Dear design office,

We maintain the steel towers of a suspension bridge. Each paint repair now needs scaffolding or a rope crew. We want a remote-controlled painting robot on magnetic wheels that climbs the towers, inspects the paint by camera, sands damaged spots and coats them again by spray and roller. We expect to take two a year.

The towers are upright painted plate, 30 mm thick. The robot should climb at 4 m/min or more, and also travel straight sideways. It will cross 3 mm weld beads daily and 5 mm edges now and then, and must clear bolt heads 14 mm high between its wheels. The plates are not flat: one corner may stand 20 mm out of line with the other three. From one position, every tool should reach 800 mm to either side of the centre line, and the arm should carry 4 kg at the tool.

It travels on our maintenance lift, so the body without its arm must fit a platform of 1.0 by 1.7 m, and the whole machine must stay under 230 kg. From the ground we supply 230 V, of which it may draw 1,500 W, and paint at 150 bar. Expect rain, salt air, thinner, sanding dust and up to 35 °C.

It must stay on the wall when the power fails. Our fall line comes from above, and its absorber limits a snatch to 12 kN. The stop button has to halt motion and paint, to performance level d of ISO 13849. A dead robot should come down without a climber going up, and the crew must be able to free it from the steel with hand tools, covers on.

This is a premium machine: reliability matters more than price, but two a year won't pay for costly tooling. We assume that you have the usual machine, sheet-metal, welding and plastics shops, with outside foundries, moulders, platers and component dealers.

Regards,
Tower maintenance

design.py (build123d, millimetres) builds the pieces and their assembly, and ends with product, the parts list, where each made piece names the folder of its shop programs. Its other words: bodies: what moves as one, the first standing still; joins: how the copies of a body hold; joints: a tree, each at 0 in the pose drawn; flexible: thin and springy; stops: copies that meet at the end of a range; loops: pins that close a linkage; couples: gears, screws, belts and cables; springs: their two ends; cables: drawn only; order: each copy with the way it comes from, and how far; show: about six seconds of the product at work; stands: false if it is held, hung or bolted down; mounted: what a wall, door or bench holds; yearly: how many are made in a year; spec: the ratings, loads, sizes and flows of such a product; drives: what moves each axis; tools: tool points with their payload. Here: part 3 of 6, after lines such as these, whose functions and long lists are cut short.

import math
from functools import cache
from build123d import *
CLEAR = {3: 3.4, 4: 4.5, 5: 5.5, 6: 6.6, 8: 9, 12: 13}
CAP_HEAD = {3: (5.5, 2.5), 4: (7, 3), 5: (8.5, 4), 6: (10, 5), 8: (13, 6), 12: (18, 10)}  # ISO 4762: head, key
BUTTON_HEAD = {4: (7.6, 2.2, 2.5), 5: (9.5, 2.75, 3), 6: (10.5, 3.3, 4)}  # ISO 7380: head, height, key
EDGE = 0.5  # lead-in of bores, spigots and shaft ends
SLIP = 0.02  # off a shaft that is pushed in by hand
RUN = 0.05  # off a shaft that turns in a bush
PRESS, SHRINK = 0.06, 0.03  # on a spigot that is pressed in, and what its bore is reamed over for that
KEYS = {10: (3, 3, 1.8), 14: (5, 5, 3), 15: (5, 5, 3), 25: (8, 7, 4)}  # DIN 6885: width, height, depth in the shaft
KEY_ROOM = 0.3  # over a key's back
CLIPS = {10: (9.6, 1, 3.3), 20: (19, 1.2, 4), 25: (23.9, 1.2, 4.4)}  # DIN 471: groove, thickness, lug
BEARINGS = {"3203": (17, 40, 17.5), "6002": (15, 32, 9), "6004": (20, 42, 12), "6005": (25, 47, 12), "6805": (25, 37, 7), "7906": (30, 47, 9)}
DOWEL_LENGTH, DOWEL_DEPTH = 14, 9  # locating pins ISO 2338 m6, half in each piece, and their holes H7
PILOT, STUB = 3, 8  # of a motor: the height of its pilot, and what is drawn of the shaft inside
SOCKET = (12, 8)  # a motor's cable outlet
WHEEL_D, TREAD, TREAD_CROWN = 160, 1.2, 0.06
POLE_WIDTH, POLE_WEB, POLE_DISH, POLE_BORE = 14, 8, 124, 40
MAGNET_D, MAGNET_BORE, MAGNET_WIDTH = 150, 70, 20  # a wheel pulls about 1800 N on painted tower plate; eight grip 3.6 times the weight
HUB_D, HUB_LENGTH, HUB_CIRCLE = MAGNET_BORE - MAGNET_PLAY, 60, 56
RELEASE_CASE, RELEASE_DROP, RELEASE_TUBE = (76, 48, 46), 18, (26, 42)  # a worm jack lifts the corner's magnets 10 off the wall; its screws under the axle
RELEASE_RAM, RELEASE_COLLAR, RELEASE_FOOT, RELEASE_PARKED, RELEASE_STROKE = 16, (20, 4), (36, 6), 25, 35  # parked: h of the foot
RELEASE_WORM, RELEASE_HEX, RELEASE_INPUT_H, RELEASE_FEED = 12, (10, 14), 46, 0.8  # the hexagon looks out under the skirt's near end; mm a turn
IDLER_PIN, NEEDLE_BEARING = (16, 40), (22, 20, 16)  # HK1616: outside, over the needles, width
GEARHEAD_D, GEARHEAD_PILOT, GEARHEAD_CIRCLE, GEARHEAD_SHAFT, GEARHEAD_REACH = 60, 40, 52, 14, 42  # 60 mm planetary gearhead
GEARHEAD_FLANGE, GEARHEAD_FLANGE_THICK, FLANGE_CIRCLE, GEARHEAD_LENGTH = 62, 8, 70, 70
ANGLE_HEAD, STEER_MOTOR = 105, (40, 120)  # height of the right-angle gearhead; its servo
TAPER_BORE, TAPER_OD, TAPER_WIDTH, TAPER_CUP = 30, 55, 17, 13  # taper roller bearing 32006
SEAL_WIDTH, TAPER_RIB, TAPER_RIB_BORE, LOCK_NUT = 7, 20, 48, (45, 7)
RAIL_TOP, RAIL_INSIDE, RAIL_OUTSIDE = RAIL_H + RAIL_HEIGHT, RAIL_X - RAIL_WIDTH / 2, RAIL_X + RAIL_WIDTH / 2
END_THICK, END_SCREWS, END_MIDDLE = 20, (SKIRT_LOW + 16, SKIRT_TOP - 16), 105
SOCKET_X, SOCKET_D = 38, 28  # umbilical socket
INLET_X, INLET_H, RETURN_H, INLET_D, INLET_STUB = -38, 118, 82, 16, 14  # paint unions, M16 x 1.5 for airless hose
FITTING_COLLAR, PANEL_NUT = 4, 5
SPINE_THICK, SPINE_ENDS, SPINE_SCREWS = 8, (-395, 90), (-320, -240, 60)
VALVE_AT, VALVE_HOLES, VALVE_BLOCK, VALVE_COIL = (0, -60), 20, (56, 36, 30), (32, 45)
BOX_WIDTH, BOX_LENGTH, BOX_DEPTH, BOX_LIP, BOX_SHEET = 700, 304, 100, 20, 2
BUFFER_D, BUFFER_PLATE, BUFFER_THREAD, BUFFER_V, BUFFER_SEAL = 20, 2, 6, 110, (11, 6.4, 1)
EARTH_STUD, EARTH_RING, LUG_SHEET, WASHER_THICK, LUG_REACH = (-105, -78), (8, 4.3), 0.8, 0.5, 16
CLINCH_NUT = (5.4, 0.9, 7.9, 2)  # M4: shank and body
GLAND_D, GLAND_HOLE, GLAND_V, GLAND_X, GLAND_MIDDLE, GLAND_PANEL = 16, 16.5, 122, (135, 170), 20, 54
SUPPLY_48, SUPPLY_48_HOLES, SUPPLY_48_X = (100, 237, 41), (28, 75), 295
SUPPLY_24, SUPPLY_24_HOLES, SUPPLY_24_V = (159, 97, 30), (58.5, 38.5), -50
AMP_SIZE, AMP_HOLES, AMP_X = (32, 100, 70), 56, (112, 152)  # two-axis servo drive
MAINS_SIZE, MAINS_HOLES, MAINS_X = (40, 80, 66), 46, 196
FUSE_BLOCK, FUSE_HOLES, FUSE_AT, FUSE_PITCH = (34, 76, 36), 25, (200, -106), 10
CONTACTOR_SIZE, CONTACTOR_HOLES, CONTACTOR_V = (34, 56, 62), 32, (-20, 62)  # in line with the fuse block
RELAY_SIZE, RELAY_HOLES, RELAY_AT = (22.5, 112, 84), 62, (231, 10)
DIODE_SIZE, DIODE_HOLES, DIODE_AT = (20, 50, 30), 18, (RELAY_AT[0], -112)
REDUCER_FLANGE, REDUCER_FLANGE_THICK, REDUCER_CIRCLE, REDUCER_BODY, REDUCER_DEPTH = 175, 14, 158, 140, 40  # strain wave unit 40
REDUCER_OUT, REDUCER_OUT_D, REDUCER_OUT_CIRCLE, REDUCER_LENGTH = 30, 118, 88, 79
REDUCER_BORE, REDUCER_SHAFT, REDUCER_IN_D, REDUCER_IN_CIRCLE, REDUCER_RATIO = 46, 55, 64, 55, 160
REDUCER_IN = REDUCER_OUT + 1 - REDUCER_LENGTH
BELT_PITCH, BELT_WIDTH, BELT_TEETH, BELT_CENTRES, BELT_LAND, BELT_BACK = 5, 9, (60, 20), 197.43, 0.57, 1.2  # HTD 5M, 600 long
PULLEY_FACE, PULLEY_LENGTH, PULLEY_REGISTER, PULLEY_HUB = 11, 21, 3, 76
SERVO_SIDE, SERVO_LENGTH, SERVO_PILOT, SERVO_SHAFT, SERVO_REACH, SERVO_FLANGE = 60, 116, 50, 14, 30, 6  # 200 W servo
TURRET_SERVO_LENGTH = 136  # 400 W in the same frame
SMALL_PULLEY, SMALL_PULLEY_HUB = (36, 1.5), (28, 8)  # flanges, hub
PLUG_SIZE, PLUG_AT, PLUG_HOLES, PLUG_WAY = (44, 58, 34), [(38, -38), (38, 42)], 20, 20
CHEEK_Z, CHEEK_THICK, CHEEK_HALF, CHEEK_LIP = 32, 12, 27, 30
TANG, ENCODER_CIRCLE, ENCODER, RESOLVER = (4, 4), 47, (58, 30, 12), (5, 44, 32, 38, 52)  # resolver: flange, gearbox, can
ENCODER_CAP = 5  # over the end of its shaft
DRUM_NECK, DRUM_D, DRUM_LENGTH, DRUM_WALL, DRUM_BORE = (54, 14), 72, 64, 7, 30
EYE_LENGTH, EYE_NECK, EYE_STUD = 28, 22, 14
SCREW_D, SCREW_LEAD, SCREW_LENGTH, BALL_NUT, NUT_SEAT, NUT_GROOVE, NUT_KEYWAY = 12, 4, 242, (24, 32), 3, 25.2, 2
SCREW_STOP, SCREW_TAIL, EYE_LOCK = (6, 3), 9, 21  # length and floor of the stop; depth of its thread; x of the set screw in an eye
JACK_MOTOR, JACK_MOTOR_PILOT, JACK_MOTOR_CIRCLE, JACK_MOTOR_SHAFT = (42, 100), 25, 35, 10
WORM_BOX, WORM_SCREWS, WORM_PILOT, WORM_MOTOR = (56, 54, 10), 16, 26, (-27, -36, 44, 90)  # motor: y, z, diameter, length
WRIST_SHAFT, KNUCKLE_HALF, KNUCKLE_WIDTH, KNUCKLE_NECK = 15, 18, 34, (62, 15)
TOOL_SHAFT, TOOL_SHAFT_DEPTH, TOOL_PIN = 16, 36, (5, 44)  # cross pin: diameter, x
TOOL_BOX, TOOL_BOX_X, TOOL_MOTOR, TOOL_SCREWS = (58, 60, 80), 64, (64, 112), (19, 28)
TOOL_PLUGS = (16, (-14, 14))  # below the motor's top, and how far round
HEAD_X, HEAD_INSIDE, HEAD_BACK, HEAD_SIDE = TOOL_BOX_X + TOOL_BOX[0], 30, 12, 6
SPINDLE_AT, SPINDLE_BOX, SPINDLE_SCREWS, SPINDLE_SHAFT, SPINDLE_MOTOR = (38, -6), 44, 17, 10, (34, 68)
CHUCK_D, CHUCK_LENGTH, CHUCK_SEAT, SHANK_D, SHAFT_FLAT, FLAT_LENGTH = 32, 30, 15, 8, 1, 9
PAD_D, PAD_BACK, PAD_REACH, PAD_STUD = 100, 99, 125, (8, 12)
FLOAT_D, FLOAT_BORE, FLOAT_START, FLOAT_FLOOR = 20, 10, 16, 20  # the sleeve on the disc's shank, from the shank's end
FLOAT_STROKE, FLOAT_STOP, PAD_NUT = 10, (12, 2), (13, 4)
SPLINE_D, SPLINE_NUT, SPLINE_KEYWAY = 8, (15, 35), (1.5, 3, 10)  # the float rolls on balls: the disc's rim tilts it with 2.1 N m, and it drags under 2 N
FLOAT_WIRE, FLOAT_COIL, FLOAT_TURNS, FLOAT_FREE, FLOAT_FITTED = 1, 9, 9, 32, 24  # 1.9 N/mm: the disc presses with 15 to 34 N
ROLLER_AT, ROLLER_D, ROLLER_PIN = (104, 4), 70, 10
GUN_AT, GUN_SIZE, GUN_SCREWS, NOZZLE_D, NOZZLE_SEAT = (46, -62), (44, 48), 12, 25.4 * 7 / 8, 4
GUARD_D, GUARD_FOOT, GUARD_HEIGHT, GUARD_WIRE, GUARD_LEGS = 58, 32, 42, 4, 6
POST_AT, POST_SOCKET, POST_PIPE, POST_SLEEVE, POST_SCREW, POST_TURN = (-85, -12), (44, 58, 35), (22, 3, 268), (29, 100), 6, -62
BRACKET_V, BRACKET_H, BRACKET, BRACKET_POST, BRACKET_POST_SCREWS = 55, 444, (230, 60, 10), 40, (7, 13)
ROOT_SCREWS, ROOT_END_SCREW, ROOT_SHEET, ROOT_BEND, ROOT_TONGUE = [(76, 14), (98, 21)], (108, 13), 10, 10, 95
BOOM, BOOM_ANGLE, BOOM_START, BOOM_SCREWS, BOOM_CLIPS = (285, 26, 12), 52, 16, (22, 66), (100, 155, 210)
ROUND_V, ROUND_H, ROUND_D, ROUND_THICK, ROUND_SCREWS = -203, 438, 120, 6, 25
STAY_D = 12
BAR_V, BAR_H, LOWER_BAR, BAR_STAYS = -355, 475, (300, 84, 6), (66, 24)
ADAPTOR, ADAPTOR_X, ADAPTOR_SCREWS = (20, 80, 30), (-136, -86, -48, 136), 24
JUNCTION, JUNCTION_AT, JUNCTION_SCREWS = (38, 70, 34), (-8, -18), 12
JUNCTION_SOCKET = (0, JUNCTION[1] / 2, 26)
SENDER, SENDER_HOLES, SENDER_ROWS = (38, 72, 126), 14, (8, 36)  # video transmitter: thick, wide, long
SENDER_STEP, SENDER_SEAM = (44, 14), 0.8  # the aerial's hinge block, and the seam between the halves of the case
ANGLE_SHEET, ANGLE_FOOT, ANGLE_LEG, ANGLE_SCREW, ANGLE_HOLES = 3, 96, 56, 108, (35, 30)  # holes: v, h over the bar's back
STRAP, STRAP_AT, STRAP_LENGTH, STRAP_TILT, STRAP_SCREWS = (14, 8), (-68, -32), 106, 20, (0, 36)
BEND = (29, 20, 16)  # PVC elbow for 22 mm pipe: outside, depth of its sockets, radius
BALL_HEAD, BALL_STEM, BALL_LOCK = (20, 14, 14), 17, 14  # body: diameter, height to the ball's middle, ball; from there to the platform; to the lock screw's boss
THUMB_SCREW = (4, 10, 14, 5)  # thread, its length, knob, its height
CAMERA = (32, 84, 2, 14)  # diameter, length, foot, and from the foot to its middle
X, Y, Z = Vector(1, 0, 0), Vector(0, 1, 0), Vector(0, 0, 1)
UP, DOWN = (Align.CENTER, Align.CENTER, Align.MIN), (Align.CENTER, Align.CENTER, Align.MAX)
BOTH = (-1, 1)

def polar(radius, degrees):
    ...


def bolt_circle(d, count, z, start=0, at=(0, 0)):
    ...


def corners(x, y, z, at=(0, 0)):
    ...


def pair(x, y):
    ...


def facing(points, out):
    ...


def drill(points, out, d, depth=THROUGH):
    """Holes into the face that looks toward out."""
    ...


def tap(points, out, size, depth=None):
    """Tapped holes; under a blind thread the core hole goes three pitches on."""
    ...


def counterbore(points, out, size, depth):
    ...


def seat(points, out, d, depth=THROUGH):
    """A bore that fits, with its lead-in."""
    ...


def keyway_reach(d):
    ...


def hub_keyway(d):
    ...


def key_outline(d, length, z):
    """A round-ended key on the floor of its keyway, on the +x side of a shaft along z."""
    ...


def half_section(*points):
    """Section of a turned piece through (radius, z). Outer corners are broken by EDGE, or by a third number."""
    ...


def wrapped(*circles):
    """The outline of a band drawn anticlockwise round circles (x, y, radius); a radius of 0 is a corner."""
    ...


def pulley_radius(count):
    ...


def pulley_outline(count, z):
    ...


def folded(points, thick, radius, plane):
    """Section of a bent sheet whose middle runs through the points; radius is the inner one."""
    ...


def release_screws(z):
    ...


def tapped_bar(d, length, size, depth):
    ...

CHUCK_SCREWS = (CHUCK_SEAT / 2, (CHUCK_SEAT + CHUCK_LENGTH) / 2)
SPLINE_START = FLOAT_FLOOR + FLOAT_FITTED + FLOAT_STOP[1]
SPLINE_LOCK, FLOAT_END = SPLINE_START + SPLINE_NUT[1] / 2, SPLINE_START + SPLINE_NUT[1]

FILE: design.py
@cache
def make_float_sleeve():  # closed all round; the spline's sealed nut is bonded into its mouth
    with BuildPart() as sleeve:
        add(flatted_shank(SHANK_D - SLIP, 0, FLOAT_FLOOR, [CHUCK_SCREWS[1] - CHUCK_SEAT]))
        revolve(half_section((0, FLOAT_START), (FLOAT_D / 2, FLOAT_START, 3), (FLOAT_D / 2, FLOAT_END), (0, FLOAT_END)))
        seat([(0, 0, FLOAT_END)], Z, SPLINE_NUT[0] + SHRINK, SPLINE_NUT[1])
        drill([(0, 0, SPLINE_START)], Z, FLOAT_STOP[0] + 1, FLOAT_STOP[1] + FLOAT_STROKE)
        drill([(0, 0, FLOAT_END)], Z, FLOAT_BORE, FLOAT_END - FLOAT_FLOOR)
        drill([(FLOAT_D / 2, 0, SPLINE_LOCK)], X, 3, FLOAT_D / 2)  # M3, for a set screw in the nut's keyway
    return sleeve.part


@cache
def make_float_stop():  # seats the spring, and ends the stroke on the spline's nut and on the step in the sleeve
    d, thick = FLOAT_STOP
    return pipe(d, CLEAR[3], thick)


@cache
def make_float_spring():
    return pipe(FLOAT_COIL, FLOAT_COIL - 2 * FLOAT_WIRE, FLOAT_FITTED)


# ---- Camera post under the elbow
@cache
def make_post_socket():
    (d, length, depth), bore = POST_SOCKET, POST_PIPE[0] / 2 + 0.1
    with BuildPart() as socket:
        revolve(half_section((0, 0), (d / 2, 0), (d / 2, length, 3), (bore, length), (bore, length - depth), (POST_PIPE[0] / 2 - 1, length - depth, 0), (POST_PIPE[0] / 2 - 1, 12), (0, 12)))
        drill([(side * POST_SCREW, 0, 0) for side in BOTH], -Z, CLEAR[4])
    return socket.part


def pipe(d, bore, length):
    with BuildPart() as tube:
        Cylinder(d / 2, length, align=UP)
        Hole(bore / 2)
    return tube.part


@cache
def make_post_pipe():
    d, wall, length = POST_PIPE
    return pipe(d, d - 2 * wall, length)


@cache
def make_post_sleeve():
    return pipe(POST_SLEEVE[0], POST_PIPE[0], POST_SLEEVE[1])


# ---- Fittings on the crown
SPINE_TOP = RAIL_TOP + SPINE_THICK
ROOT_HOLES = [Vector(x, side * v) for x, v in ROOT_SCREWS for side in BOTH]
ROOT_END_HOLES = [point + X * ROOT_END_SCREW[0] for point in pair(0, ROOT_END_SCREW[1])]


@cache
def make_bracket_post():
    length = BRACKET_H - SPINE_TOP
    with BuildPart() as post:
        revolve(half_section((0, 0), (BRACKET_POST / 2, 0), (BRACKET_POST / 2, length), (0, length)))
        tap(corners(*BRACKET_POST_SCREWS, 0), -Z, 4, 12)
        tap(corners(*BRACKET_POST_SCREWS, length), Z, 4, 12)
    return post.part


@cache
def make_boom_bracket():
    with BuildPart() as plate:
        with BuildSketch():
            RectangleRounded(*BRACKET[:2], 2)
        extrude(amount=BRACKET[2])
        drill(corners(*BRACKET_POST_SCREWS, 0), -Z, CLEAR[4])
        drill([(side * p.X, p.Y, 0) for p in ROOT_HOLES for side in BOTH], -Z, CLEAR[5])
        drill(corners(*ROOT_END_SCREW, 0), -Z, CLEAR[4])
    return plate.part


ROOT_KNEE = Vector(BRACKET[0] / 2 + 12, -ROOT_SHEET / 2)  # the bend, in (x, h) from the bracket's back
ROOT_LINE = [(ROOT_SCREWS[0][0] - 10, ROOT_KNEE.Y), (ROOT_KNEE.X, ROOT_KNEE.Y), tuple(ROOT_KNEE + polar(ROOT_TONGUE, BOOM_ANGLE))[:2]]
ROOT_PAD = (ROOT_END_SCREW[0] + 5, BRACKET[1] - 2)  # where the wide part ends, and its width
ON_TONGUE = Pos(ROOT_KNEE.X, 0, ROOT_KNEE.Y) * Rot(0, -BOOM_ANGLE, 0) * Pos(BOOM_START, 0, ROOT_SHEET / 2)


@cache
def make_boom_root():
    with BuildPart() as root:
        extrude(folded(ROOT_LINE, ROOT_SHEET, ROOT_BEND, Plane.XZ), BOOM[1] / 2, both=True)
        with Locations((ROOT_LINE[0][0], 0, 0)):
            Box(ROOT_PAD[0] - ROOT_LINE[0][0], ROOT_PAD[1], ROOT_SHEET, align=(Align.MIN, Align.CENTER, Align.MAX))
        tap(ROOT_HOLES, Z, 5)
        tap(ROOT_END_HOLES, Z, 4)
        drill([(ON_TONGUE * Pos(x, 0, 0)).position for x in BOOM_SCREWS], Plane(ON_TONGUE).z_dir, 5, ROOT_SHEET)  # M5
    return root.part


@cache
def make_boom():
    length, wide, thick = BOOM
    with BuildPart() as boom:
        Box(length, wide, thick, align=(Align.MIN, Align.CENTER, Align.MIN))
        drill([(x, 0, 0) for x in BOOM_SCREWS], -Z, CLEAR[5])
        drill([(x, 0, 0) for x in BOOM_CLIPS], -Z, CLEAR[4])
        tap([(length, 0, thick / 2)], X, 6, 12)
    return boom.part


@cache
def make_round_plate():
    with BuildPart() as plate:
        revolve(half_section((0, 0), (ROUND_D / 2, 0), (ROUND_D / 2, ROUND_THICK), (0, ROUND_THICK)))
        drill(corners(ROUND_SCREWS, ROUND_SCREWS, 0), -Z, CLEAR[5])
    return plate.part


@cache
def make_short_stay():
    return tapped_bar(STAY_D, ROUND_H - SPINE_TOP, 5, 14)


@cache
def make_long_stay():
    return tapped_bar(STAY_D, BAR_H - SPINE_TOP, 5, 14)


ADAPTOR_HOLES = [Vector(x, side * ADAPTOR_SCREWS) for x in ADAPTOR_X for side in BOTH]
JUNCTION_HOLES = [Vector(JUNCTION_AT[0], JUNCTION_AT[1] + side * JUNCTION_SCREWS) for side in BOTH]
STRAP_HOLES = [Vector(JUNCTION_AT[0] + 30 + x * 0.5, -ADAPTOR_SCREWS - 6) for x in STRAP_SCREWS]


@cache
def make_lower_bar():
    with BuildPart() as bar:
        with BuildSketch():
            RectangleRounded(*LOWER_BAR[:2], 2)
        extrude(amount=LOWER_BAR[2])
        drill(corners(*BAR_STAYS, 0), -Z, CLEAR[5])
        drill(ADAPTOR_HOLES + JUNCTION_HOLES, -Z, CLEAR[4])
        tap(corners(ANGLE_SCREW, ADAPTOR_SCREWS, 0) + STRAP_HOLES, -Z, 4)
    return bar.part


ANGLE_X = LOWER_BAR[0] / 2 + 2 * ANGLE_SHEET  # the outside of the angle's leg
ANGLE_LINE = [(ANGLE_FOOT, -ANGLE_SHEET / 2), (ANGLE_X - ANGLE_SHEET / 2, -ANGLE_SHEET / 2), (ANGLE_X - ANGLE_SHEET / 2, ANGLE_LEG)]


@cache
def make_transmitter_angle():
    v, h = ANGLE_HOLES
    with BuildPart() as angle:
        extrude(folded(ANGLE_LINE, ANGLE_SHEET, ANGLE_SHEET, Plane.XZ), LOWER_BAR[1] / 2, both=True)
        drill([(x, side * ADAPTOR_SCREWS, 0) for x in (ANGLE_SCREW, ADAPTOR_X[-1]) for side in BOTH], Z, CLEAR[4])
        drill([(ANGLE_X, i * v, h + j * SENDER_HOLES) for i in BOTH for j in BOTH], X, CLEAR[4], ANGLE_SHEET)
    return angle.part


STRAP_END = Pos(*STRAP_AT) * Rot(0, 0, STRAP_TILT) * Pos(0, -STRAP_LENGTH)  # where the middle transmitter hangs
STRAP_END_HOLES = [(STRAP_END * Pos(side * SENDER_HOLES, 0)).position for side in BOTH]


@cache
def make_transmitter_strap():
    with BuildPart() as strap:
        with BuildSketch():
            for ends in (STRAP_HOLES, STRAP_END_HOLES, (STRAP_HOLES[0], STRAP_END_HOLES[1])):
                SlotCenterPoint((ends[0] + ends[1]) / 2, ends[0], STRAP[0])
        extrude(amount=-STRAP[1])
        drill(STRAP_HOLES + STRAP_END_HOLES, Z, CLEAR[4])
    return strap.part


# ---- Bought: fasteners and machine elements
def hexagon_socket(top, key, depth):
    with BuildSketch(Plane.XY.offset(top - depth)) as socket:
        RegularPolygon(key / 2, 6, major_radius=False)
    extrude(socket.sketch, depth, mode=Mode.SUBTRACT)


@cache
def make_cap_screw(size, length):
    head, key = CAP_HEAD[size]
    with BuildPart() as screw:
        revolve(half_section((0, -length), (size / 2, -length), (size / 2, 0), (head / 2, 0, 0), (head / 2, size, size / 12), (0, size)))
        hexagon_socket(size, key, 0.55 * size)
    return screw.part


@cache
def make_button_screw(size, length):
    head, high, key = BUTTON_HEAD[size]
    with BuildPart() as screw:
        revolve(half_section((0, -length), (size / 2, -length), (size / 2, 0), (head / 2, 0, 0), (head / 2, 0.15 * high, 0), (0.45 * head, 0.4 * high, 0), (0.22 * head, high, 0), (0, high)))
        hexagon_socket(high, key, 0.6 * high)
    return screw.part


@cache
def make_set_screw(size, length):
    with BuildPart() as screw:
        revolve(half_section((0, -length), (size / 2, -length), (size / 2, 0, 0), (0, 0)))
        hexagon_socket(0, size / 2, 0.4 * length)
    return screw.part


@cache
def make_dowel(d, length):
    with BuildPart() as dowel:
        revolve(half_section((0, 0), (d / 2, 0), (d / 2, length), (0, length)))
    return dowel.part


@cache
def make_hexagon(bore, flats, high):
    """A nut or a standoff."""
    with BuildPart() as nut:
        with BuildSketch():
            RegularPolygon(flats / 2, 6, major_radius=False)
            Circle(bore / 2, mode=Mode.SUBTRACT)
        extrude(amount=high)
    return nut.part


@cache
def make_slotted_nut(bore, outside, high):
    with BuildPart() as nut:
        revolve(half_section((bore / 2, 0, 0), (outside / 2, 0, high / 4), (outside / 2, high), (bore / 2, high, 0)))
        with PolarLocations(outside / 2, 4):
            Box(outside / 8, outside / 8, high, align=UP, mode=Mode.SUBTRACT)
    return nut.part


@cache
def make_clinch_nut():
    shank, deep, body, high = CLINCH_NUT
    with BuildPart() as nut:
        Cylinder(body / 2, high, align=UP)
        Cylinder(shank / 2, deep, align=DOWN)
        Hole(2)
    return nut.part


@cache
def make_key(d, length):
    with BuildPart() as key:
        extrude(key_outline(d, length, 0), KEYS[d][1])
    return key.part


@cache
def make_circlip(d):
    groove, thick, lug = CLIPS[d]
    with BuildPart() as clip:
        with BuildSketch():
            with Locations((0, lug / 8)):
                Circle(groove / 2 + lug / 2)
            with Locations((0, -groove / 2)):
                RectangleRounded(2.8 * lug, 2 * lug - 1, 1)
            Circle(groove / 2, mode=Mode.SUBTRACT)
            Rectangle(0.8 * lug, d, align=(Align.CENTER, Align.MAX), mode=Mode.SUBTRACT)
        extrude(amount=thick)
    return clip.part


@cache
def make_bore_circlip():
    with BuildPart() as clip:
        with BuildSketch():
            Circle(NUT_GROOVE / 2)
            Circle(NUT_GROOVE / 2 - 2.6, mode=Mode.SUBTRACT)
            Rectangle(5, NUT_GROOVE, align=(Align.CENTER, Align.MAX), mode=Mode.SUBTRACT)
        extrude(amount=1.2)
    return clip.part


@cache
def make_inner_ring(bearing):
    bore, outside, width = BEARINGS[bearing]
    return pipe(bore + 0.32 * (outside - bore), bore, width)

@cache
def make_outer_ring(bearing):
    bore, outside, width = BEARINGS[bearing]
    with BuildPart() as ring:
        add(pipe(outside, bore + 0.32 * (outside - bore) + 0.1, width))
        for z, out in ((0, -Z), (width, Z)):  # the seals lie back from the faces
            drill([(0, 0, z)], out, outside - 0.32 * (outside - bore), 0.3)
    return ring.part


RACEWAY = (22.1, 25.8)  # of the taper roller bearing's cup, at its back and its mouth


@cache
def make_taper_cup():
    with BuildPart() as cup:
        revolve(half_section((RACEWAY[0], 0, 0), (TAPER_OD / 2, 0, 1), (TAPER_OD / 2, TAPER_CUP, 0), (RACEWAY[1], TAPER_CUP, 0)))
    return cup.part


@cache
def make_taper_cone():
    small, large = (r - RUN for r in RACEWAY)
    with BuildPart() as cone:
        revolve(half_section(
            (TAPER_BORE / 2, 0, 0), (small - 4, 0, 0), (small - 4, 1), (small + 0.2, 1, 0), (large, TAPER_CUP, 0), (large - 4, TAPER_WIDTH - 2), (large - 4, TAPER_WIDTH, 0),
            (TAPER_BORE / 2, TAPER_WIDTH, 1)))
    return cone.part


@cache
def make_o_ring(bore, cord):
    with BuildPart() as ring:
        Torus((bore + cord) / 2, cord / 2)
    return ring.part


@cache
def make_shaft_seal(shaft, outside):
    lip, rim = shaft / 2, outside / 2
    with BuildPart() as seal:
        revolve(half_section((lip + 1.5, 0, 0), (rim, 0), (rim, SEAL_WIDTH), (rim - 2, SEAL_WIDTH, 0), (rim - 2, 2), (lip + 2.5, 2), (lip + 2.5, SEAL_WIDTH - 1, 0), (lip, 5, 0)))
    return seal.part


@cache
def make_bush(bore, outside, length, flange, thick):
    with BuildPart() as bush:
        revolve(half_section((bore / 2, thick, 0), (bore / 2, thick - length, 0), (outside / 2, thick - length, 0.3), (outside / 2, 0), (flange / 2, 0, 0), (flange / 2, thick, 0)))
    return bush.part


@cache
def make_ring_magnet():
    return pipe(MAGNET_D, MAGNET_BORE, MAGNET_WIDTH)


@cache
def make_buffer_plate():
    with BuildPart() as plate:
        Cylinder(BUFFER_D / 2 - 0.3, BUFFER_PLATE, align=UP)
        Cylinder(0.75 * BUFFER_THREAD, BUFFER_THREAD + 1, align=UP)
        drill([(0, 0, 0)], -Z, BUFFER_THREAD, BUFFER_THREAD)
    return plate.part


@cache
def make_buffer_rubber():
    with BuildPart() as rubber:
        with Locations((0, 0, BUFFER_D / 2)):
            Cylinder(BUFFER_D / 2, BUFFER_D - 2 * BUFFER_PLATE)
        for z, out in ((0, -Z), (BUFFER_D, Z)):
            drill([(0, 0, z)], out, 1.5 * BUFFER_THREAD, BUFFER_THREAD + 1)
    return rubber.part


@cache
def make_eye_bolt(thread, length, collar, ring, eye, high):
    with BuildPart() as bolt:
        revolve(half_section((0, -length), (thread / 2, -length, 1), (thread / 2, 0), (collar / 2, 0, 0), (collar / 2, 0.3 * thread, 0), (thread / 4, 0.7 * thread, 0), (0, 0.7 * thread)))
        with Locations((0, 0, high - ring / 2)):
            Torus((ring + eye) / 4, (ring - eye) / 4, rotation=(90, 0, 0))
    return bolt.part


RAM_AXIS = Plane((0, 0, RELEASE_CASE[2] / 2), x_dir=X, z_dir=Y)  # level with the axle
INPUT_AXIS = Plane((-RELEASE_CASE[0] / 2, RELEASE_INPUT_H - WHEEL_D / 2, (RELEASE_CASE[2] + RELEASE_RAM + RELEASE_WORM) / 2 + EDGE), x_dir=Y, z_dir=-X)


@cache
def make_release_jack():  # its back is z = 0; a nut runner on a long extension works it from beyond the robot's end, with skirt and shell on
    long, high, thick = RELEASE_CASE
    with BuildPart() as case:
        Box(*RELEASE_CASE, align=(Align.CENTER, Align.MAX, Align.MIN))
        fillet(case.edges().filter_by(Axis.Z), 4)
        boss(RAM_AXIS.origin, Y, *RELEASE_TUBE)
        drill([RAM_AXIS.origin], Y, RELEASE_RAM + 0.1, high)
        drill([RAM_AXIS.origin], -Y, RELEASE_COLLAR[0] + 0.1, RELEASE_STROKE + RELEASE_COLLAR[1])
        drill([INPUT_AXIS.origin], -X, RELEASE_WORM + 0.1, long - STUB + 0.1)
        drill(release_screws(thick), Z, CLEAR[8])
    return case.part


@cache
def make_release_ram():
    (collar, high), (foot, thick), sole = RELEASE_COLLAR, RELEASE_FOOT, RELEASE_PARKED - WHEEL_D / 2
    with BuildPart() as ram:
        revolve(half_section(
            (0, sole), (foot / 2, sole, 2), (foot / 2, sole + thick), (RELEASE_RAM / 2, sole + thick), (RELEASE_RAM / 2, RELEASE_STROKE), (collar / 2, RELEASE_STROKE),
            (collar / 2, RELEASE_STROKE + high), (0, RELEASE_STROKE + high)))
    return ram.part


@cache
def make_release_worm():
    with BuildPart() as worm:
        Cylinder(RELEASE_WORM / 2, RELEASE_CASE[0] - STUB, align=DOWN)
        with BuildSketch():
            RegularPolygon(RELEASE_HEX[0] / 2, 6, major_radius=False)
        extrude(amount=RELEASE_HEX[1])
    return worm.part


@cache
def make_needle_cup():
    outside, raceway, width = NEEDLE_BEARING
    with BuildPart() as cup:
        add(pipe(outside, IDLER_PIN[0] + 1, width))
        drill([(0, 0, width - 1)], Z, raceway + RUN, width - 2)
    return cup.part


@cache
def make_needles():
    _, raceway, width = NEEDLE_BEARING
    with BuildPart() as needles:
        with Locations((0, 0, width / 2)):
            Cylinder(raceway / 2, width - 2 - 2 * RUN)
        Hole(IDLER_PIN[0] / 2)
    return needles.part


# ---- Bought: motors, gearing and encoders. A motor's face is z = 0 and its shaft points to +z.
def boss(point, out, d, high):
    with Locations(*facing([point], out)):
        Cylinder(d / 2, high, align=UP)


def servo_body(side, length, plane):
    """A servo's frame with its cut corners, its encoder cap and its cable outlet, behind the plane."""
    with BuildSketch(plane) as section:
        Rectangle(side, side)
        chamfer(section.vertices(), side / 3.5)
    extrude(section.sketch, -0.75 * length)
    with Locations(plane):
        Cylinder(0.46 * side, length, align=DOWN)
    boss(plane.from_local_coords((0, 0, -0.87 * length)), plane.y_dir, SOCKET[0], side / 2 + SOCKET[1] / 2)


def shaft_outlet(pilot, shaft):
    Cylinder(pilot / 2, PILOT - EDGE, align=UP)
    drill([(0, 0, PILOT)], Z, shaft + 0.1, PILOT + STUB + 0.1)


@cache
def make_keyed_shaft(d, reach, key, end=1):
    with BuildPart() as shaft:
        revolve(half_section((0, -STUB), (d / 2, -STUB), (d / 2, reach), (0, reach)))
        extrude(key_outline(d, key, reach - end - key / 2), KEYS[d][1])
    return shaft.part


GEARHEAD_HOLES = bolt_circle(GEARHEAD_CIRCLE, 4, 0, 45)


@cache
def make_drive_motor():
    with BuildPart() as case:
        Cylinder(GEARHEAD_D / 2, GEARHEAD_LENGTH, align=DOWN)
        servo_body(SERVO_SIDE, SERVO_LENGTH, Plane.XY.offset(-GEARHEAD_LENGTH))
        shaft_outlet(GEARHEAD_PILOT, GEARHEAD_SHAFT)
        drill(GEARHEAD_HOLES, Z, 5, 9)
    return case.part


STEER_MOTOR_FACE = Plane((0, -GEARHEAD_D / 2 + 8, GEARHEAD_D / 2 - ANGLE_HEAD), x_dir=X, z_dir=Y)


@cache
def make_steering_motor():
    with BuildPart() as case:
        Box(GEARHEAD_FLANGE, GEARHEAD_FLANGE, GEARHEAD_FLANGE_THICK, align=DOWN)
        drill(bolt_circle(FLANGE_CIRCLE, 4, 0, 45), Z, CLEAR[5])
        revolve(half_section((0, 0), (GEARHEAD_D / 2, 0, 0), (GEARHEAD_D / 2, -ANGLE_HEAD, 5), (0, -ANGLE_HEAD)))
        servo_body(*STEER_MOTOR, STEER_MOTOR_FACE)
        shaft_outlet(GEARHEAD_PILOT, GEARHEAD_SHAFT)
    return case.part


@cache
def make_turret_motor():
    with BuildPart() as case:
        Box(SERVO_SIDE, SERVO_SIDE, SERVO_FLANGE, align=DOWN)
        drill(bolt_circle(FLANGE_CIRCLE, 4, 0, 45), Z, CLEAR[4])
        servo_body(SERVO_SIDE, TURRET_SERVO_LENGTH, Plane.XY.rotated((0, 0, 180)))
        shaft_outlet(SERVO_PILOT, SERVO_SHAFT)
    return case.part


def round_motor(d, length):
    """Gearhead, motor and end cap in line below z = 0, with the seams between them."""
    seams = [p for z in (-0.3 * length, -0.78 * length) for p in ((d / 2, z), (d / 2 - 1, z), (d / 2 - 1, z - 2), (d / 2, z - 2))]
    with BuildPart() as can:
        revolve(half_section((0, 0), (d / 2, 0), *seams, (d / 2, -length, 2), (SOCKET[0] / 2, -length), (SOCKET[0] / 2, -length - SOCKET[1] / 2), (0, -length - SOCKET[1] / 2)))
    return can.part


JACK_MOTOR_HOLES = bolt_circle(JACK_MOTOR_CIRCLE, 4, 0, 45)


@cache
def make_jack_motor():
    with BuildPart() as case:
        add(round_motor(*JACK_MOTOR))
        shaft_outlet(JACK_MOTOR_PILOT, JACK_MOTOR_SHAFT)
        drill(JACK_MOTOR_HOLES, Z, 3, 8)
    return case.part


WORM_AXIS = Pos(-2 - WORM_BOX[0] / 2, *WORM_MOTOR[:2]) * Rot(0, 90, 0)


@cache
def make_wrist_motor():
    return round_motor(*WORM_MOTOR[2:])


@cache
def make_wrist_gearbox():
    d, high, flange = WORM_BOX
    with BuildPart() as case:
        revolve(half_section((0, 0), (d / 2, 0), (d / 2, 4 - high, 2), (d / 4, 4 - high), (d / 4, -high), (0, -high)))
        with Locations(WORM_AXIS):
            Cylinder(13, d + 4, align=UP)  # the worm
        shaft_outlet(WORM_PILOT, WRIST_SHAFT)
        counterbore(corners(WORM_SCREWS, WORM_SCREWS, -high), -Z, 4, high - flange)
    return case.part


TOOL_BOX_HOLES = [Vector(TOOL_BOX[0], p.X, p.Y) for p in corners(*TOOL_SCREWS, 0)]
PLUG_SEATS = [Pos(TOOL_BOX[0] / 2, 0, TOOL_BOX[2] / 2 + TOOL_MOTOR[1] - TOOL_PLUGS[0]) * Rot(0, 0, turn) * Pos(TOOL_MOTOR[0] / 2 + 2, 0) * Rot(0, 90, 0) for turn in TOOL_PLUGS[1]]


@cache
def make_tool_motor():  # its shaft points to -x
    with BuildPart() as case:
        Box(*TOOL_BOX, align=(Align.MIN, Align.CENTER, Align.CENTER))
        fillet(case.edges().filter_by(Axis.X), 4)
        with Locations(Pos(TOOL_BOX[0] / 2, 0, TOOL_BOX[2] / 2) * Rot(180, 0, 0)):
            add(round_motor(*TOOL_MOTOR))
        with Locations(*PLUG_SEATS):
            Cylinder(7, 6, align=DOWN)
        boss((TOOL_BOX[0] / 3, 0, -TOOL_BOX[2] / 2), -Z, SOCKET[0], 2)
        drill([(0, 0, 0)], -X, TOOL_SHAFT + 0.1, STUB + 0.1)
        drill(TOOL_BOX_HOLES, X, 5, 10)
    return case.part


@cache
def make_tool_motor_shaft():
    reach = TOOL_BOX_X - KNUCKLE_NECK[0] + TOOL_SHAFT_DEPTH - 1
    with BuildPart() as shaft:
        revolve(half_section((0, -STUB), (TOOL_SHAFT / 2, -STUB), (TOOL_SHAFT / 2, reach), (0, reach)))
        drill([(0, TOOL_SHAFT, TOOL_BOX_X - TOOL_PIN[1])], Y, TOOL_PIN[0])
    return shaft.part


@cache
def make_motor_plug():
    with BuildPart() as plug:
        revolve(half_section((0, 0), (7, 0), (7, 20), (5, 20), (4, 34), (0, 34)))
    return plug.part


SPINDLE_HOLES = [Vector(p.X, p.Y, side * HEAD_INSIDE) for p in corners(SPINDLE_SCREWS, SPINDLE_SCREWS, 0)[::3] for side in BOTH]
CHUCK_Z = HEAD_INSIDE + HEAD_SIDE + 1


@cache
def make_spindle_motor():  # its shaft runs through along z, the motor stands on +y
    with BuildPart() as case:
        Box(SPINDLE_BOX, SPINDLE_BOX, 2 * HEAD_INSIDE)
        with Locations(Pos(0, SPINDLE_BOX / 2) * Rot(90, 0, 0)):
            add(round_motor(*SPINDLE_MOTOR))
        drill([(0, 0, HEAD_INSIDE)], Z, SPINDLE_SHAFT + 0.1)
        for point in SPINDLE_HOLES:
            drill([point], Z * point.Z, 4, 10)
    return case.part


def flatted_shank(d, low, high, flats):
    with BuildPart() as shank:
        revolve(half_section((0, low), (d / 2, low), (d / 2, high), (0, high)))
        with Locations(*[(d / 2, 0, z) for z in flats]):
            Box(2 * SHAFT_FLAT, d, FLAT_LENGTH, mode=Mode.SUBTRACT)
    return shank.part


@cache
def make_spindle_shaft():
    end = CHUCK_Z + CHUCK_SEAT
    return flatted_shank(SPINDLE_SHAFT, -end, end, [side * (CHUCK_Z + CHUCK_SCREWS[0]) for side in BOTH])


@cache
def make_spline_nut():
    (d, length), (deep, wide, long) = SPLINE_NUT, SPLINE_KEYWAY
    with BuildPart() as nut:
        add(pipe(d, SPLINE_D + RUN, length))
        with Locations((d / 2, 0, length / 2)):
            Box(2 * deep, wide, long, mode=Mode.SUBTRACT)
    return nut.part


@cache
def make_spline_shaft():  # its ball grooves are left off
    end = PAD_BACK + PAD_STUD[1]
    with BuildPart() as shaft:
        revolve(half_section((0, SPLINE_START), (SPLINE_D / 2, SPLINE_START), (SPLINE_D / 2, end), (0, end)))
        drill([(0, 0, SPLINE_START)], -Z, 3, SCREW_TAIL)
    return shaft.part


@cache
def make_sanding_disc():
    with BuildPart() as disc:
        revolve(half_section((0, PAD_BACK), (11, PAD_BACK), (14, PAD_REACH - 14), (PAD_D / 2, PAD_REACH - 6, 0), (PAD_D / 2, PAD_REACH), (0, PAD_REACH)))
        drill([(0, 0, PAD_BACK)], -Z, PAD_STUD[0], PAD_STUD[1] + 1)
    return disc.part


@cache
def make_reducer_housing():
    top = REDUCER_OUT - 1
    with BuildPart() as case:
        revolve(half_section(
            (REDUCER_SHAFT / 2 + 0.4, -REDUCER_DEPTH, 0), (REDUCER_BODY / 2, -REDUCER_DEPTH), (REDUCER_BODY / 2, 0), (REDUCER_FLANGE / 2, 0), (REDUCER_FLANGE / 2, REDUCER_FLANGE_THICK),
            (REDUCER_BODY / 2, REDUCER_FLANGE_THICK), (REDUCER_BODY / 2, top), (REDUCER_OUT_D / 2 + 0.4, top, 0), (REDUCER_OUT_D / 2 + 0.4, 2), (REDUCER_SHAFT / 2 + 0.4, 2, 0)))
        drill(bolt_circle(REDUCER_CIRCLE, 12, 0), -Z, CLEAR[6])
    return case.part


@cache
def make_reducer_output():
    with BuildPart() as disc:
        revolve(half_section((REDUCER_SHAFT / 2 + 0.4, 2.3, 0), (REDUCER_OUT_D / 2, 2.3), (REDUCER_OUT_D / 2, REDUCER_OUT), (REDUCER_SHAFT / 2 + 0.4, REDUCER_OUT)))
        drill(bolt_circle(REDUCER_OUT_CIRCLE, 12, REDUCER_OUT), Z, 6, 9)
    return disc.part


@cache
def make_reducer_input():
    with BuildPart() as shaft:
        revolve(half_section(
            (REDUCER_BORE / 2, REDUCER_IN, 0), (REDUCER_IN_D / 2, REDUCER_IN), (REDUCER_IN_D / 2, -REDUCER_DEPTH - 0.4, 0), (REDUCER_SHAFT / 2, -REDUCER_DEPTH - 0.4),
            (REDUCER_SHAFT / 2, REDUCER_IN + REDUCER_LENGTH), (REDUCER_BORE / 2, REDUCER_IN + REDUCER_LENGTH)))
        drill(bolt_circle(REDUCER_IN_CIRCLE, 6, REDUCER_IN), -Z, 4, 5)
    return shaft.part


SMALL_PULLEY_SCREW = PULLEY_FACE + SMALL_PULLEY[1] + SMALL_PULLEY_HUB[1] / 2


@cache
def make_motor_pulley():
    (flange, thick), (hub, length) = SMALL_PULLEY, SMALL_PULLEY_HUB
    with BuildPart() as pulley:
        extrude(pulley_outline(BELT_TEETH[1], 0), PULLEY_FACE)
        with Locations((0, 0, -thick), (0, 0, PULLEY_FACE)):
            Cylinder(flange / 2, thick, align=UP)
        Cylinder(hub / 2, PULLEY_FACE + thick + length, align=UP)
        Hole(SERVO_SHAFT / 2)
        hub_keyway(SERVO_SHAFT)
        drill([(hub / 2, 0, SMALL_PULLEY_SCREW)], X, 4, hub / 2)
    return pulley.part


@cache
def make_belt():  # its teeth are left off
    large, small = (pulley_radius(count) for count in BELT_TEETH)
    with BuildPart() as belt:
        for grown, mode in ((BELT_LAND + BELT_BACK, Mode.ADD), (0, Mode.SUBTRACT)):
            extrude(wrapped((0, 0, large + grown), (0, -BELT_CENTRES, small + grown)), BELT_WIDTH / 2, both=True, mode=mode)
    return belt.part


@cache
def make_ball_screw():  # the shoulder of its M10 stud is z = 0
    with BuildPart() as screw:
        revolve(half_section((0, -SCREW_LENGTH), (SCREW_D / 2, -SCREW_LENGTH), (SCREW_D / 2, 0, 0), (5, 0), (5, EYE_STUD), (0, EYE_STUD)))
        drill([(0, 0, -SCREW_LENGTH)], -Z, 5, SCREW_TAIL)
    return screw.part


@cache
def make_ball_nut():
    d, length = BALL_NUT
    with BuildPart() as nut:
        add(pipe(d - SLIP, SCREW_D + 0.1, length))
        with Locations((d / 2, 0, 12)):
            Box(2 * NUT_KEYWAY, 4, 16, mode=Mode.SUBTRACT)
    return nut.part


@cache
def make_tang_shaft(length):  # the tang's tip is z = 0
    with BuildPart() as shaft:
        Box(12, TANG[0] - SLIP, TANG[1], align=UP)
        with Locations((0, 0, TANG[1])):
            Cylinder(6, length - TANG[1], align=UP)
    return shaft.part


@cache
def make_elbow_encoder():
    d, high, foot = ENCODER
    with BuildPart() as case:
        revolve(half_section((CHEEK_LIP / 2, 0), (d / 2, 0), (d / 2, high, 3), (0, high), (0, high - ENCODER_CAP), (6.05, high - ENCODER_CAP), (6.05, foot, 0), (CHEEK_LIP / 2, foot)))
        counterbore(bolt_circle(ENCODER_CIRCLE, 3, high), Z, 3, high - foot)
        boss((-d / 2 + 2, 0, high - 10), -X, *SOCKET)
    return case.part


@cache
def make_resolver_gearbox():
    flange, side, length = RESOLVER[:3]
    with BuildPart() as case:
        Box(side, side, flange + length, align=UP)
        chamfer(case.edges().filter_by(Axis.Z), 5)
        Cylinder(DRUM_D / 2, flange, align=UP)
        drill(bolt_circle(DRUM_D - DRUM_WALL, 3, 0, 60), -Z, CLEAR[3])
        drill([(0, 0, 0)], -Z, 12.1, STUB + 0.1)
    return case.part


@cache
def make_resolver():
    return round_motor(*RESOLVER[3:])


# ---- Bought: electrics and paint line
def unit_box(size, holes, thread, depth, round_edges=2):
    """A unit that stands on z = 0, with tapped holes in its base."""
    with BuildPart() as box:
        Box(*size, align=UP)
        fillet(box.edges().filter_by(Axis.Z), round_edges)
        drill(holes, -Z, thread, depth)
    return box.part


@cache
def make_supply_48():
    wide, long, high = SUPPLY_48
    with BuildPart() as supply:
        add(unit_box(SUPPLY_48, corners(*SUPPLY_48_HOLES, 0), 4, 4))
        with Locations((0, long / 2, high)):  # the terminals' step
            Box(wide, 34, high, mode=Mode.SUBTRACT)
    return supply.part


@cache
def make_supply_24():
    long, wide, high = SUPPLY_24
    with BuildPart() as supply:
        add(unit_box(SUPPLY_24, corners(*SUPPLY_24_HOLES, 0), 3, 3))
        with Locations((long / 2, 0, high)):
            Box(30, wide, high, mode=Mode.SUBTRACT)
    return supply.part


def footed_unit(size, holes):
    """A unit on a foot plate with two tapped holes, its terminals on top."""
    wide, long, high = size
    with BuildPart() as unit:
        add(unit_box((wide, 2 * holes + 12, 6), pair(0, holes), 4, 6))
        Box(wide, long, high - 8, align=UP)
        with Locations((0, -long / 4, 0), (0, long / 4, 0)):
            Box(wide / 2, long / 3, high, align=UP)
    return unit.part


@cache
def make_servo_drive():
    return footed_unit(AMP_SIZE, AMP_HOLES)


@cache
def make_mains_terminal():
    return footed_unit(MAINS_SIZE, MAINS_HOLES)


@cache
def make_contactor():
    return footed_unit(CONTACTOR_SIZE, CONTACTOR_HOLES)


@cache
def make_safety_relay():
    return footed_unit(RELAY_SIZE, RELAY_HOLES)


@cache
def make_fuse_block():
    return unit_box(FUSE_BLOCK, pair(0, FUSE_HOLES), 4, 8)


@cache
def make_rescue_diode():
    return unit_box(DIODE_SIZE, pair(0, DIODE_HOLES), 4, 8)


@cache
def make_gland():
    with BuildPart() as gland:
        add(make_hexagon(9, 19, 3.5))
        revolve(half_section((4.5, -8, 0), (GLAND_D / 2, -8), (GLAND_D / 2, 0, 0), (7.6, 0), (7.6, 5.5), (10.6, 5.5, 0), (10.6, 19.5, 0), (7.6, 25, 0), (4.5, 25, 0)))
    return gland.part


@cache
def make_lock_washer():
    with BuildPart() as washer:
        with BuildSketch():
            Circle(EARTH_RING[0] / 2)
            Circle(EARTH_RING[1] / 2, mode=Mode.SUBTRACT)
            with PolarLocations(EARTH_RING[0] / 2, 8):
                Rectangle(1.6, 0.8, mode=Mode.SUBTRACT)
        extrude(amount=WASHER_THICK)
    return washer.part


@cache
def make_washer(outside, bore, thick):
    return pipe(outside, bore, thick)


@cache
def make_earth_lug():
    with BuildPart() as lug:
        extrude(wrapped((0, 0, EARTH_RING[0] / 2), (LUG_REACH, -1.5, 0), (LUG_REACH, 1.5, 0)), LUG_SHEET, dir=Z)
        boss((LUG_REACH, 0, 2.2), -X, 4, 7)
        drill([(0, 0, 0)], -Z, EARTH_RING[1])
    return lug.part


def bulkhead_fitting(thread, behind, ahead, bore):
    """Its collar lies on z = 0. It stands out behind the plate and ahead of it."""
    collar = thread / 2 + FITTING_COLLAR
    with BuildPart() as fitting:
        revolve(half_section(
            (bore / 2, -END_THICK - behind, 0), (thread / 2, -END_THICK - behind), (thread / 2, 0), (collar, 0), (collar, FITTING_COLLAR), (thread / 2, FITTING_COLLAR),
            (thread / 2, ahead), (bore / 2, ahead, 0)))
    return fitting.part


@cache
def make_umbilical_socket():
    with BuildPart() as socket:
        add(bulkhead_fitting(SOCKET_D, 8, 10, SOCKET_D - 6))
        Cylinder(SOCKET_D / 2 - 2, END_THICK + 8, align=DOWN)  # the insert
    return socket.part


@cache
def make_paint_inlet():
    return bulkhead_fitting(INLET_D, PANEL_NUT + INLET_STUB, FITTING_COLLAR + INLET_STUB, 6)


@cache
def make_paint_valve():
    with BuildPart() as valve:
        add(unit_box(VALVE_BLOCK, pair(VALVE_HOLES, 0), 5, 10))
        boss((0, 0, VALVE_BLOCK[2]), Z, *VALVE_COIL)
        for side in BOTH:
            boss((0, side * VALVE_BLOCK[1] / 2, VALVE_BLOCK[2] / 2), Y * side, 14, 14)
        drill([(0, VALVE_BLOCK[1], VALVE_BLOCK[2] / 2)], Y, 6)
        boss((-VALVE_BLOCK[0] / 2, 0, VALVE_BLOCK[2] / 2), -X, 14, 14)  # the return port, shut while it sprays
        drill([(-VALVE_BLOCK[0] / 2 - 14, 0, VALVE_BLOCK[2] / 2)], -X, 6, VALVE_BLOCK[0] / 2)
    return valve.part


GUN_HOLES = [Vector(i * GUN_SCREWS, 0, j * HEAD_INSIDE) for i in BOTH for j in BOTH]


@cache
def make_nozzle_guard():
    foot, ring, collar = GUARD_FOOT / 2, GUARD_D / 2, 12
    with BuildPart() as guard:
        revolve(half_section((NOZZLE_D / 2, 0), (foot, 0), (foot, collar), (ring - GUARD_WIRE / 2, GUARD_HEIGHT - GUARD_WIRE, 0), (ring, GUARD_HEIGHT - GUARD_WIRE, 0), (ring, GUARD_HEIGHT),
                             (ring - GUARD_WIRE - 1, GUARD_HEIGHT), (ring - GUARD_WIRE - 1, GUARD_HEIGHT - GUARD_WIRE, 0), (foot - 3, collar, 0), (NOZZLE_D / 2, collar)))  # 7/8-14 UNF
        with BuildSketch(Plane.XY.offset(collar + 2)):  # windows between the legs
            Circle(GUARD_D)
            with PolarLocations(GUARD_D / 2, GUARD_LEGS):
                Rectangle(GUARD_D, GUARD_WIRE, mode=Mode.SUBTRACT)
        extrude(amount=GUARD_HEIGHT - GUARD_WIRE - collar - 2, mode=Mode.SUBTRACT)
    return guard.part


@cache
def make_spray_gun():  # between the head's sides along z, the nozzle toward -y, the hose at -x
    wide, high = GUN_SIZE
    with BuildPart() as gun:
        Box(wide, high, 2 * HEAD_INSIDE)
        fillet(gun.edges().filter_by(Axis.Z), 8)
        boss((0, -high / 2, 0), -Y, GUARD_FOOT, NOZZLE_SEAT)
        boss((0, -high / 2, 0), -Y, NOZZLE_D, NOZZLE_SEAT + 10)
        boss((-wide / 2, 0, 0), -X, 38, 34)  # the needle's solenoid
        boss((-wide / 2, 0, 0), -X, 14, 46)
        drill([(0, -high / 2 - NOZZLE_SEAT - 10, 0)], -Y, 2, high / 2 + NOZZLE_SEAT + 10)
        drill([(-wide / 2 - 46, 0, 0)], -X, 6, wide / 2 + 49)
        for point in GUN_HOLES:
            drill([point], Z * point.Z, 4, 10)
    return gun.part


@cache
def make_roller():
    half = [(ROLLER_PIN / 2, HEAD_INSIDE - 0.2, 0), (10, HEAD_INSIDE - 0.2), (10, HEAD_INSIDE - 2), (ROLLER_D / 2, HEAD_INSIDE - 2, 3)]
    with BuildPart() as roller:
        revolve(half_section(*half, *[(r, -z, *more) for r, z, *more in reversed(half)]))
    return roller.part


@cache
def make_plug_housing():
    with BuildPart() as plug:
        add(unit_box(PLUG_SIZE, pair(0, PLUG_HOLES), 4, 8, 8))
        boss((0, 0, PLUG_SIZE[2]), Z, 30, 10)
    return plug.part


# ---- Bought: cameras
BEND_END = Vector(BEND[1] + BEND[2], 0, BEND[1] + BEND[2])


@cache
def make_pipe_bend():  # one socket opens at z = 0, the other is plugged and tapped
    d, depth, radius = BEND
    with BuildPart() as bend:
        Cylinder(d / 2, depth, align=UP)
        revolve(bend.faces().sort_by(Axis.Z)[-1], Axis((radius, 0, depth), Y), 90)
        boss(BEND_END, -X, d, depth)
        drill([(0, 0, 0)], -Z, POST_PIPE[0] + 0.2, depth - 2)
        drill([BEND_END], X, 6, 12)
    return bend.part


@cache
def make_ball_head():
    d, high, ball = BALL_HEAD
    with BuildPart() as body:
        revolve(half_section((0, -10), (3, -10), (3, 0), (d / 2, 0), (d / 2, high + 3.4, 1), (0, high + 3.4)))
        boss((0, 0, high - 1), Y, 8.8, BALL_LOCK)
        drill([(0, BALL_LOCK, high)], Y, 4, BALL_LOCK)
        with Locations((0, 0, high)):
            Sphere(ball / 2, mode=Mode.SUBTRACT)
            Box(7, d, 7, align=(Align.CENTER, Align.MAX, Align.CENTER), mode=Mode.SUBTRACT)  # the stem drops into this notch
    return body.part


@cache
def make_ball_stem():  # 1/4-20 UNC camera screw
    with BuildPart() as stem:
        revolve(half_section((0, 0), (3, 0, 0), (3, BALL_STEM - 4), (BALL_HEAD[0] / 2, BALL_STEM - 4), (BALL_HEAD[0] / 2, BALL_STEM), (3.175, BALL_STEM), (3.175, BALL_STEM + 5), (0, BALL_STEM + 5)))
        Sphere((BALL_HEAD[2] - SLIP) / 2)
    return stem.part


@cache
def make_thumb_screw():
    thread, length, knob, high = THUMB_SCREW
    with BuildPart() as screw:
        revolve(half_section((0, -length), (thread / 2, -length), (thread / 2, 0), (knob / 2, 0), (knob / 2, high), (0, high)))
    return screw.part


@cache
def make_camera():  # its foot is z = 0, the lens looks along +x
    d, length, foot, ahead = CAMERA
    with BuildPart() as camera:
        with Locations(Pos(ahead, 0, foot + d / 2) * Rot(0, 90, 0)):
            Cylinder(d / 2, length)
        fillet(camera.edges().filter_by(GeomType.CIRCLE), 5)
        Box(28, 20, d / 2, align=UP)
        drill([(ahead + length / 2, 0, foot + d / 2)], X, d - 12, 4)
        drill([(0, 0, 0)], -Z, 6.35, 7)
    return camera.part


SENDER_TAPS = [Vector(side * SENDER_HOLES, -row) for row in SENDER_ROWS for side in BOTH]


@cache
def make_transmitter():  # its back is z = 0; it hangs down from y = 0, with the aerial at its lower end
    thick, wide, long = SENDER
    with BuildPart() as box:
        Box(wide, long, thick, align=(Align.CENTER, Align.MAX, Align.MIN))
        fillet(box.edges().filter_by(Axis.Y).group_by(Axis.Z)[-1], 10)
        with BuildSketch(Plane.XY.offset(thick / 8)):
            with Locations((0, -long / 2)):
                Rectangle(wide, long)
                Rectangle(wide - 2 * SENDER_SEAM, long - 2 * SENDER_SEAM, mode=Mode.SUBTRACT)
        extrude(amount=SENDER_SEAM, mode=Mode.SUBTRACT)
        with Locations((0, -long, thick / 2)):
            Box(SENDER_STEP[0], 2 * SENDER_STEP[1], 0.6 * thick)
        with BuildSketch(Plane.XY.offset(thick / 4)):
            with Locations((wide / 2 - 16, -long)):
                SlotOverall(76, 30, rotation=90)
        extrude(amount=thick / 2)
        drill(SENDER_TAPS, -Z, 4, 8)
        drill([(0, 0, thick / 2)], Y, 6, 9)
    return box.part


@cache
def make_phono_plug():
    with BuildPart() as plug:
        revolve(half_section((0, -8), (3, -8), (3, 0), (5.5, 0), (5.5, 18), (3.5, 28), (0, 28)))
    return plug.part


@cache
def make_adaptor():
    return unit_box(ADAPTOR, pair(0, ADAPTOR_SCREWS), 4, 9)


@cache
def make_junction_box():
    with BuildPart() as box:
        add(unit_box(JUNCTION, pair(0, JUNCTION_SCREWS), 4, 9, 8))
        drill([JUNCTION_SOCKET], Y, 6, 9)
    return box.part


@cache
def make_cable_clip(d):  # the lead runs along x
    with BuildPart() as clip:
        Box(10, 14, 2, align=UP)
        with Locations(Pos(0, -6 - d / 2, 1 + d / 2) * Rot(0, 90, 0)):
            Cylinder(d / 2 + 1, 10)
            Cylinder(d / 2, 10, mode=Mode.SUBTRACT)
        drill([(0, 0, 0)], -Z, CLEAR[4])
    return clip.part


# ---- Where each copy lies, what it moves with, and when it is put in
places, bodies = {}, {"carriage": []}
joins, joints, stops, couples, loops, drives = [], [], [], [], [], []
HERE, OVER, ABOUT = Location(), Rot(180, 0, 0), Rot(0, 0, 180)
ALONG_X, ALONG_Y = Plane.YZ.location, Plane.XZ.location  # z along +x; z along -y


def lift(z):
    return Pos(0, 0, z)


class Bench:
    """Steps of assembly. Places and ways are given in the bench's frame, and the copies belong to its body."""

    def __init__(self, frame, body, steps):
        self.frame, self.body, self.steps = frame, body, steps

    def at(self, place, body=None):
        """The same steps, carried on in another frame or on another body."""
        return Bench(self.frame * place, body or self.body, self.steps)

    def aside(self, place=HERE, body=None):
        """A group that is built by itself."""
        return Bench(self.frame * place, body or self.body, [])

    def point(self, *xyz):
        return [round(value, 4) for value in (self.frame * Pos(*xyz)).position]

    def way(self, direction):
        return [round(value, 6) for value in (self.frame * Pos(direction)).position - self.frame.position]

    def copy(self, name, place=HERE, body=None):
        places.setdefault(name, []).append(self.frame * place)
        bodies.setdefault(body or self.body, []).append(f"{name}-{len(places[name])}")
        return bodies[body or self.body][-1]

    def step(self, copies, way=Z, travel=60):
        self.steps.append({"put": copies, "from": self.way(way), "travel": travel} if self.steps else {"put": copies})
        return copies

    def put(self, name, place=HERE, way=Z, travel=60):
        return self.step([self.copy(name, place)], way, travel)[0]

    def fit(self, name, group, way=Z, travel=60):
        self.steps += [{"group": name, "steps": group.steps}]
        self.steps += [{"put": [f"@{name}"], "from": self.way(way), "travel": travel}]

    def screws(self, size, length, points, out, kind="Cap", travel=None):
        return self.step([self.copy(f"{kind} screw M{size}x{length}", place) for place in facing(points, out)], out, travel or length + 5)

    def unit(self, name, body, place=HERE, way=Z, travel=60, shaft=HERE):
        """A motor or encoder: its case stays here, its shaft belongs to body."""
        return self.step([self.copy(name, place), self.copy(f"{name} shaft", place * shaft, body)], way, travel)

    def bearing(self, size, body, place=HERE, way=-Z, into=None):
        """Pressed into that copy, or the one that was put first."""
        outer, _ = self.step([self.copy(f"Bearing {size} outer ring", place), self.copy(f"Bearing {size} inner ring", place, body)], way, 40)
        join("press", into or self.steps[0]["put"][0], outer)

    def dowels(self, into, d, points, out):
        """Pressed half way into a face of that copy."""
        join("press", into, *self.step([self.copy(f"Dowel {d}x{DOWEL_LENGTH}", place * lift(-DOWEL_LENGTH / 2)) for place in facing(points, out)], out, DOWEL_LENGTH))

    def pin(self, name, d, half):
        """A headed pin down the z axis, and its circlip."""
        self.put(name, lift(half), Z, 2 * half + 10)
        self.put(f"Circlip {d}", lift(-half) * OVER, -Z, 8)

    def joint(self, name, on, span=None, kind="hinge", **more):
        """The joint about or along z that carries the body of the same name."""
        joints.append({"name": name, "type": kind, "on": on, "moves": name, "at": self.point(0, 0, 0), "axis": self.way(Z), **({"range": list(span)} if span else {}), **more})


def join(how, first, *others):
    joins.extend([first, other, how] for other in others)


def drive(joint, motor, rated, peak, speed, brake=True):
    drives.append({"joint": joint, "by": motor, "rated": rated, "peak": peak, "speed": speed, "brake": brake})


def mesh(follower, driver, teeth, between):
    couples.append({"follows": follower, "drive": driver, "ratio": -teeth[0] / teeth[1], "between": between})


def key_top(d):
    return keyway_reach(d) - KEY_ROOM


def earth_lugs(bench, *turns):
    """A serrated washer on a masked, bare spot, and lugs on it. Gives their benches, and the height of the stack."""
    bench.put("Lock washer", HERE, Z, 20)
    lugs = [bench.at(lift(WASHER_THICK + k * LUG_SHEET) * Rot(0, 0, turn)) for k, turn in enumerate(turns)]
    for lug in lugs:
        lug.put("Earth lug", HERE, Z, 20)
    return lugs, WASHER_THICK + len(turns) * LUG_SHEET


def earth_stud(bench, *turns):
    bench.screws(4, 8, [(0, 0, -BOX_SHEET)], -Z)
    lugs, stack = earth_lugs(bench, *turns)
    bench.put("Nut M4", lift(stack), Z, 20)
    return lugs


# ---- Wheel units
treads = []

def wheel(bench):
    bench.put("Wheel hub")
    bench.put("Ring magnet", lift(-MAGNET_WIDTH / 2))
    for side, turn in zip(BOTH, (Rot(0, 180, 0), HERE)):
        face = turn * lift(MAGNET_WIDTH / 2)
        plate, tread = (bench.put(name, face, Z * side, 30) for name in ("Pole plate", "Tread"))
        join("overmould", tread, plate)
        treads.append(tread)
    bench.screws(6, 35, bolt_circle(HUB_CIRCLE, 3, MAGNET_WIDTH / 2 + POLE_WEB), Z)
    return bench


def release_jack(bench, name):
    worm_body = f"{name} worm"
    case, ram, worm = bench.step([bench.copy("Release jack"), bench.copy("Release ram", RAM_AXIS.location, name), bench.copy("Release worm", INPUT_AXIS.location, worm_body)], Z, 20)
    bench.screws(8, 60, release_screws(RELEASE_CASE[2]), Z)
    bench.at(RAM_AXIS.location).joint(name, bench.body, (-RELEASE_STROKE, 0), "slide", holds_by=[case, ram])
    bench.at(INPUT_AXIS.location).joint(worm_body, bench.body)
    stops.extend({"joint": name, "at": at, "between": [ram, case]} for at in (-RELEASE_STROKE, 0))
    couples.append({"follows": worm_body, "drive": name, "ratio": 360 / RELEASE_FEED, "between": [worm, ram], "unit": True})
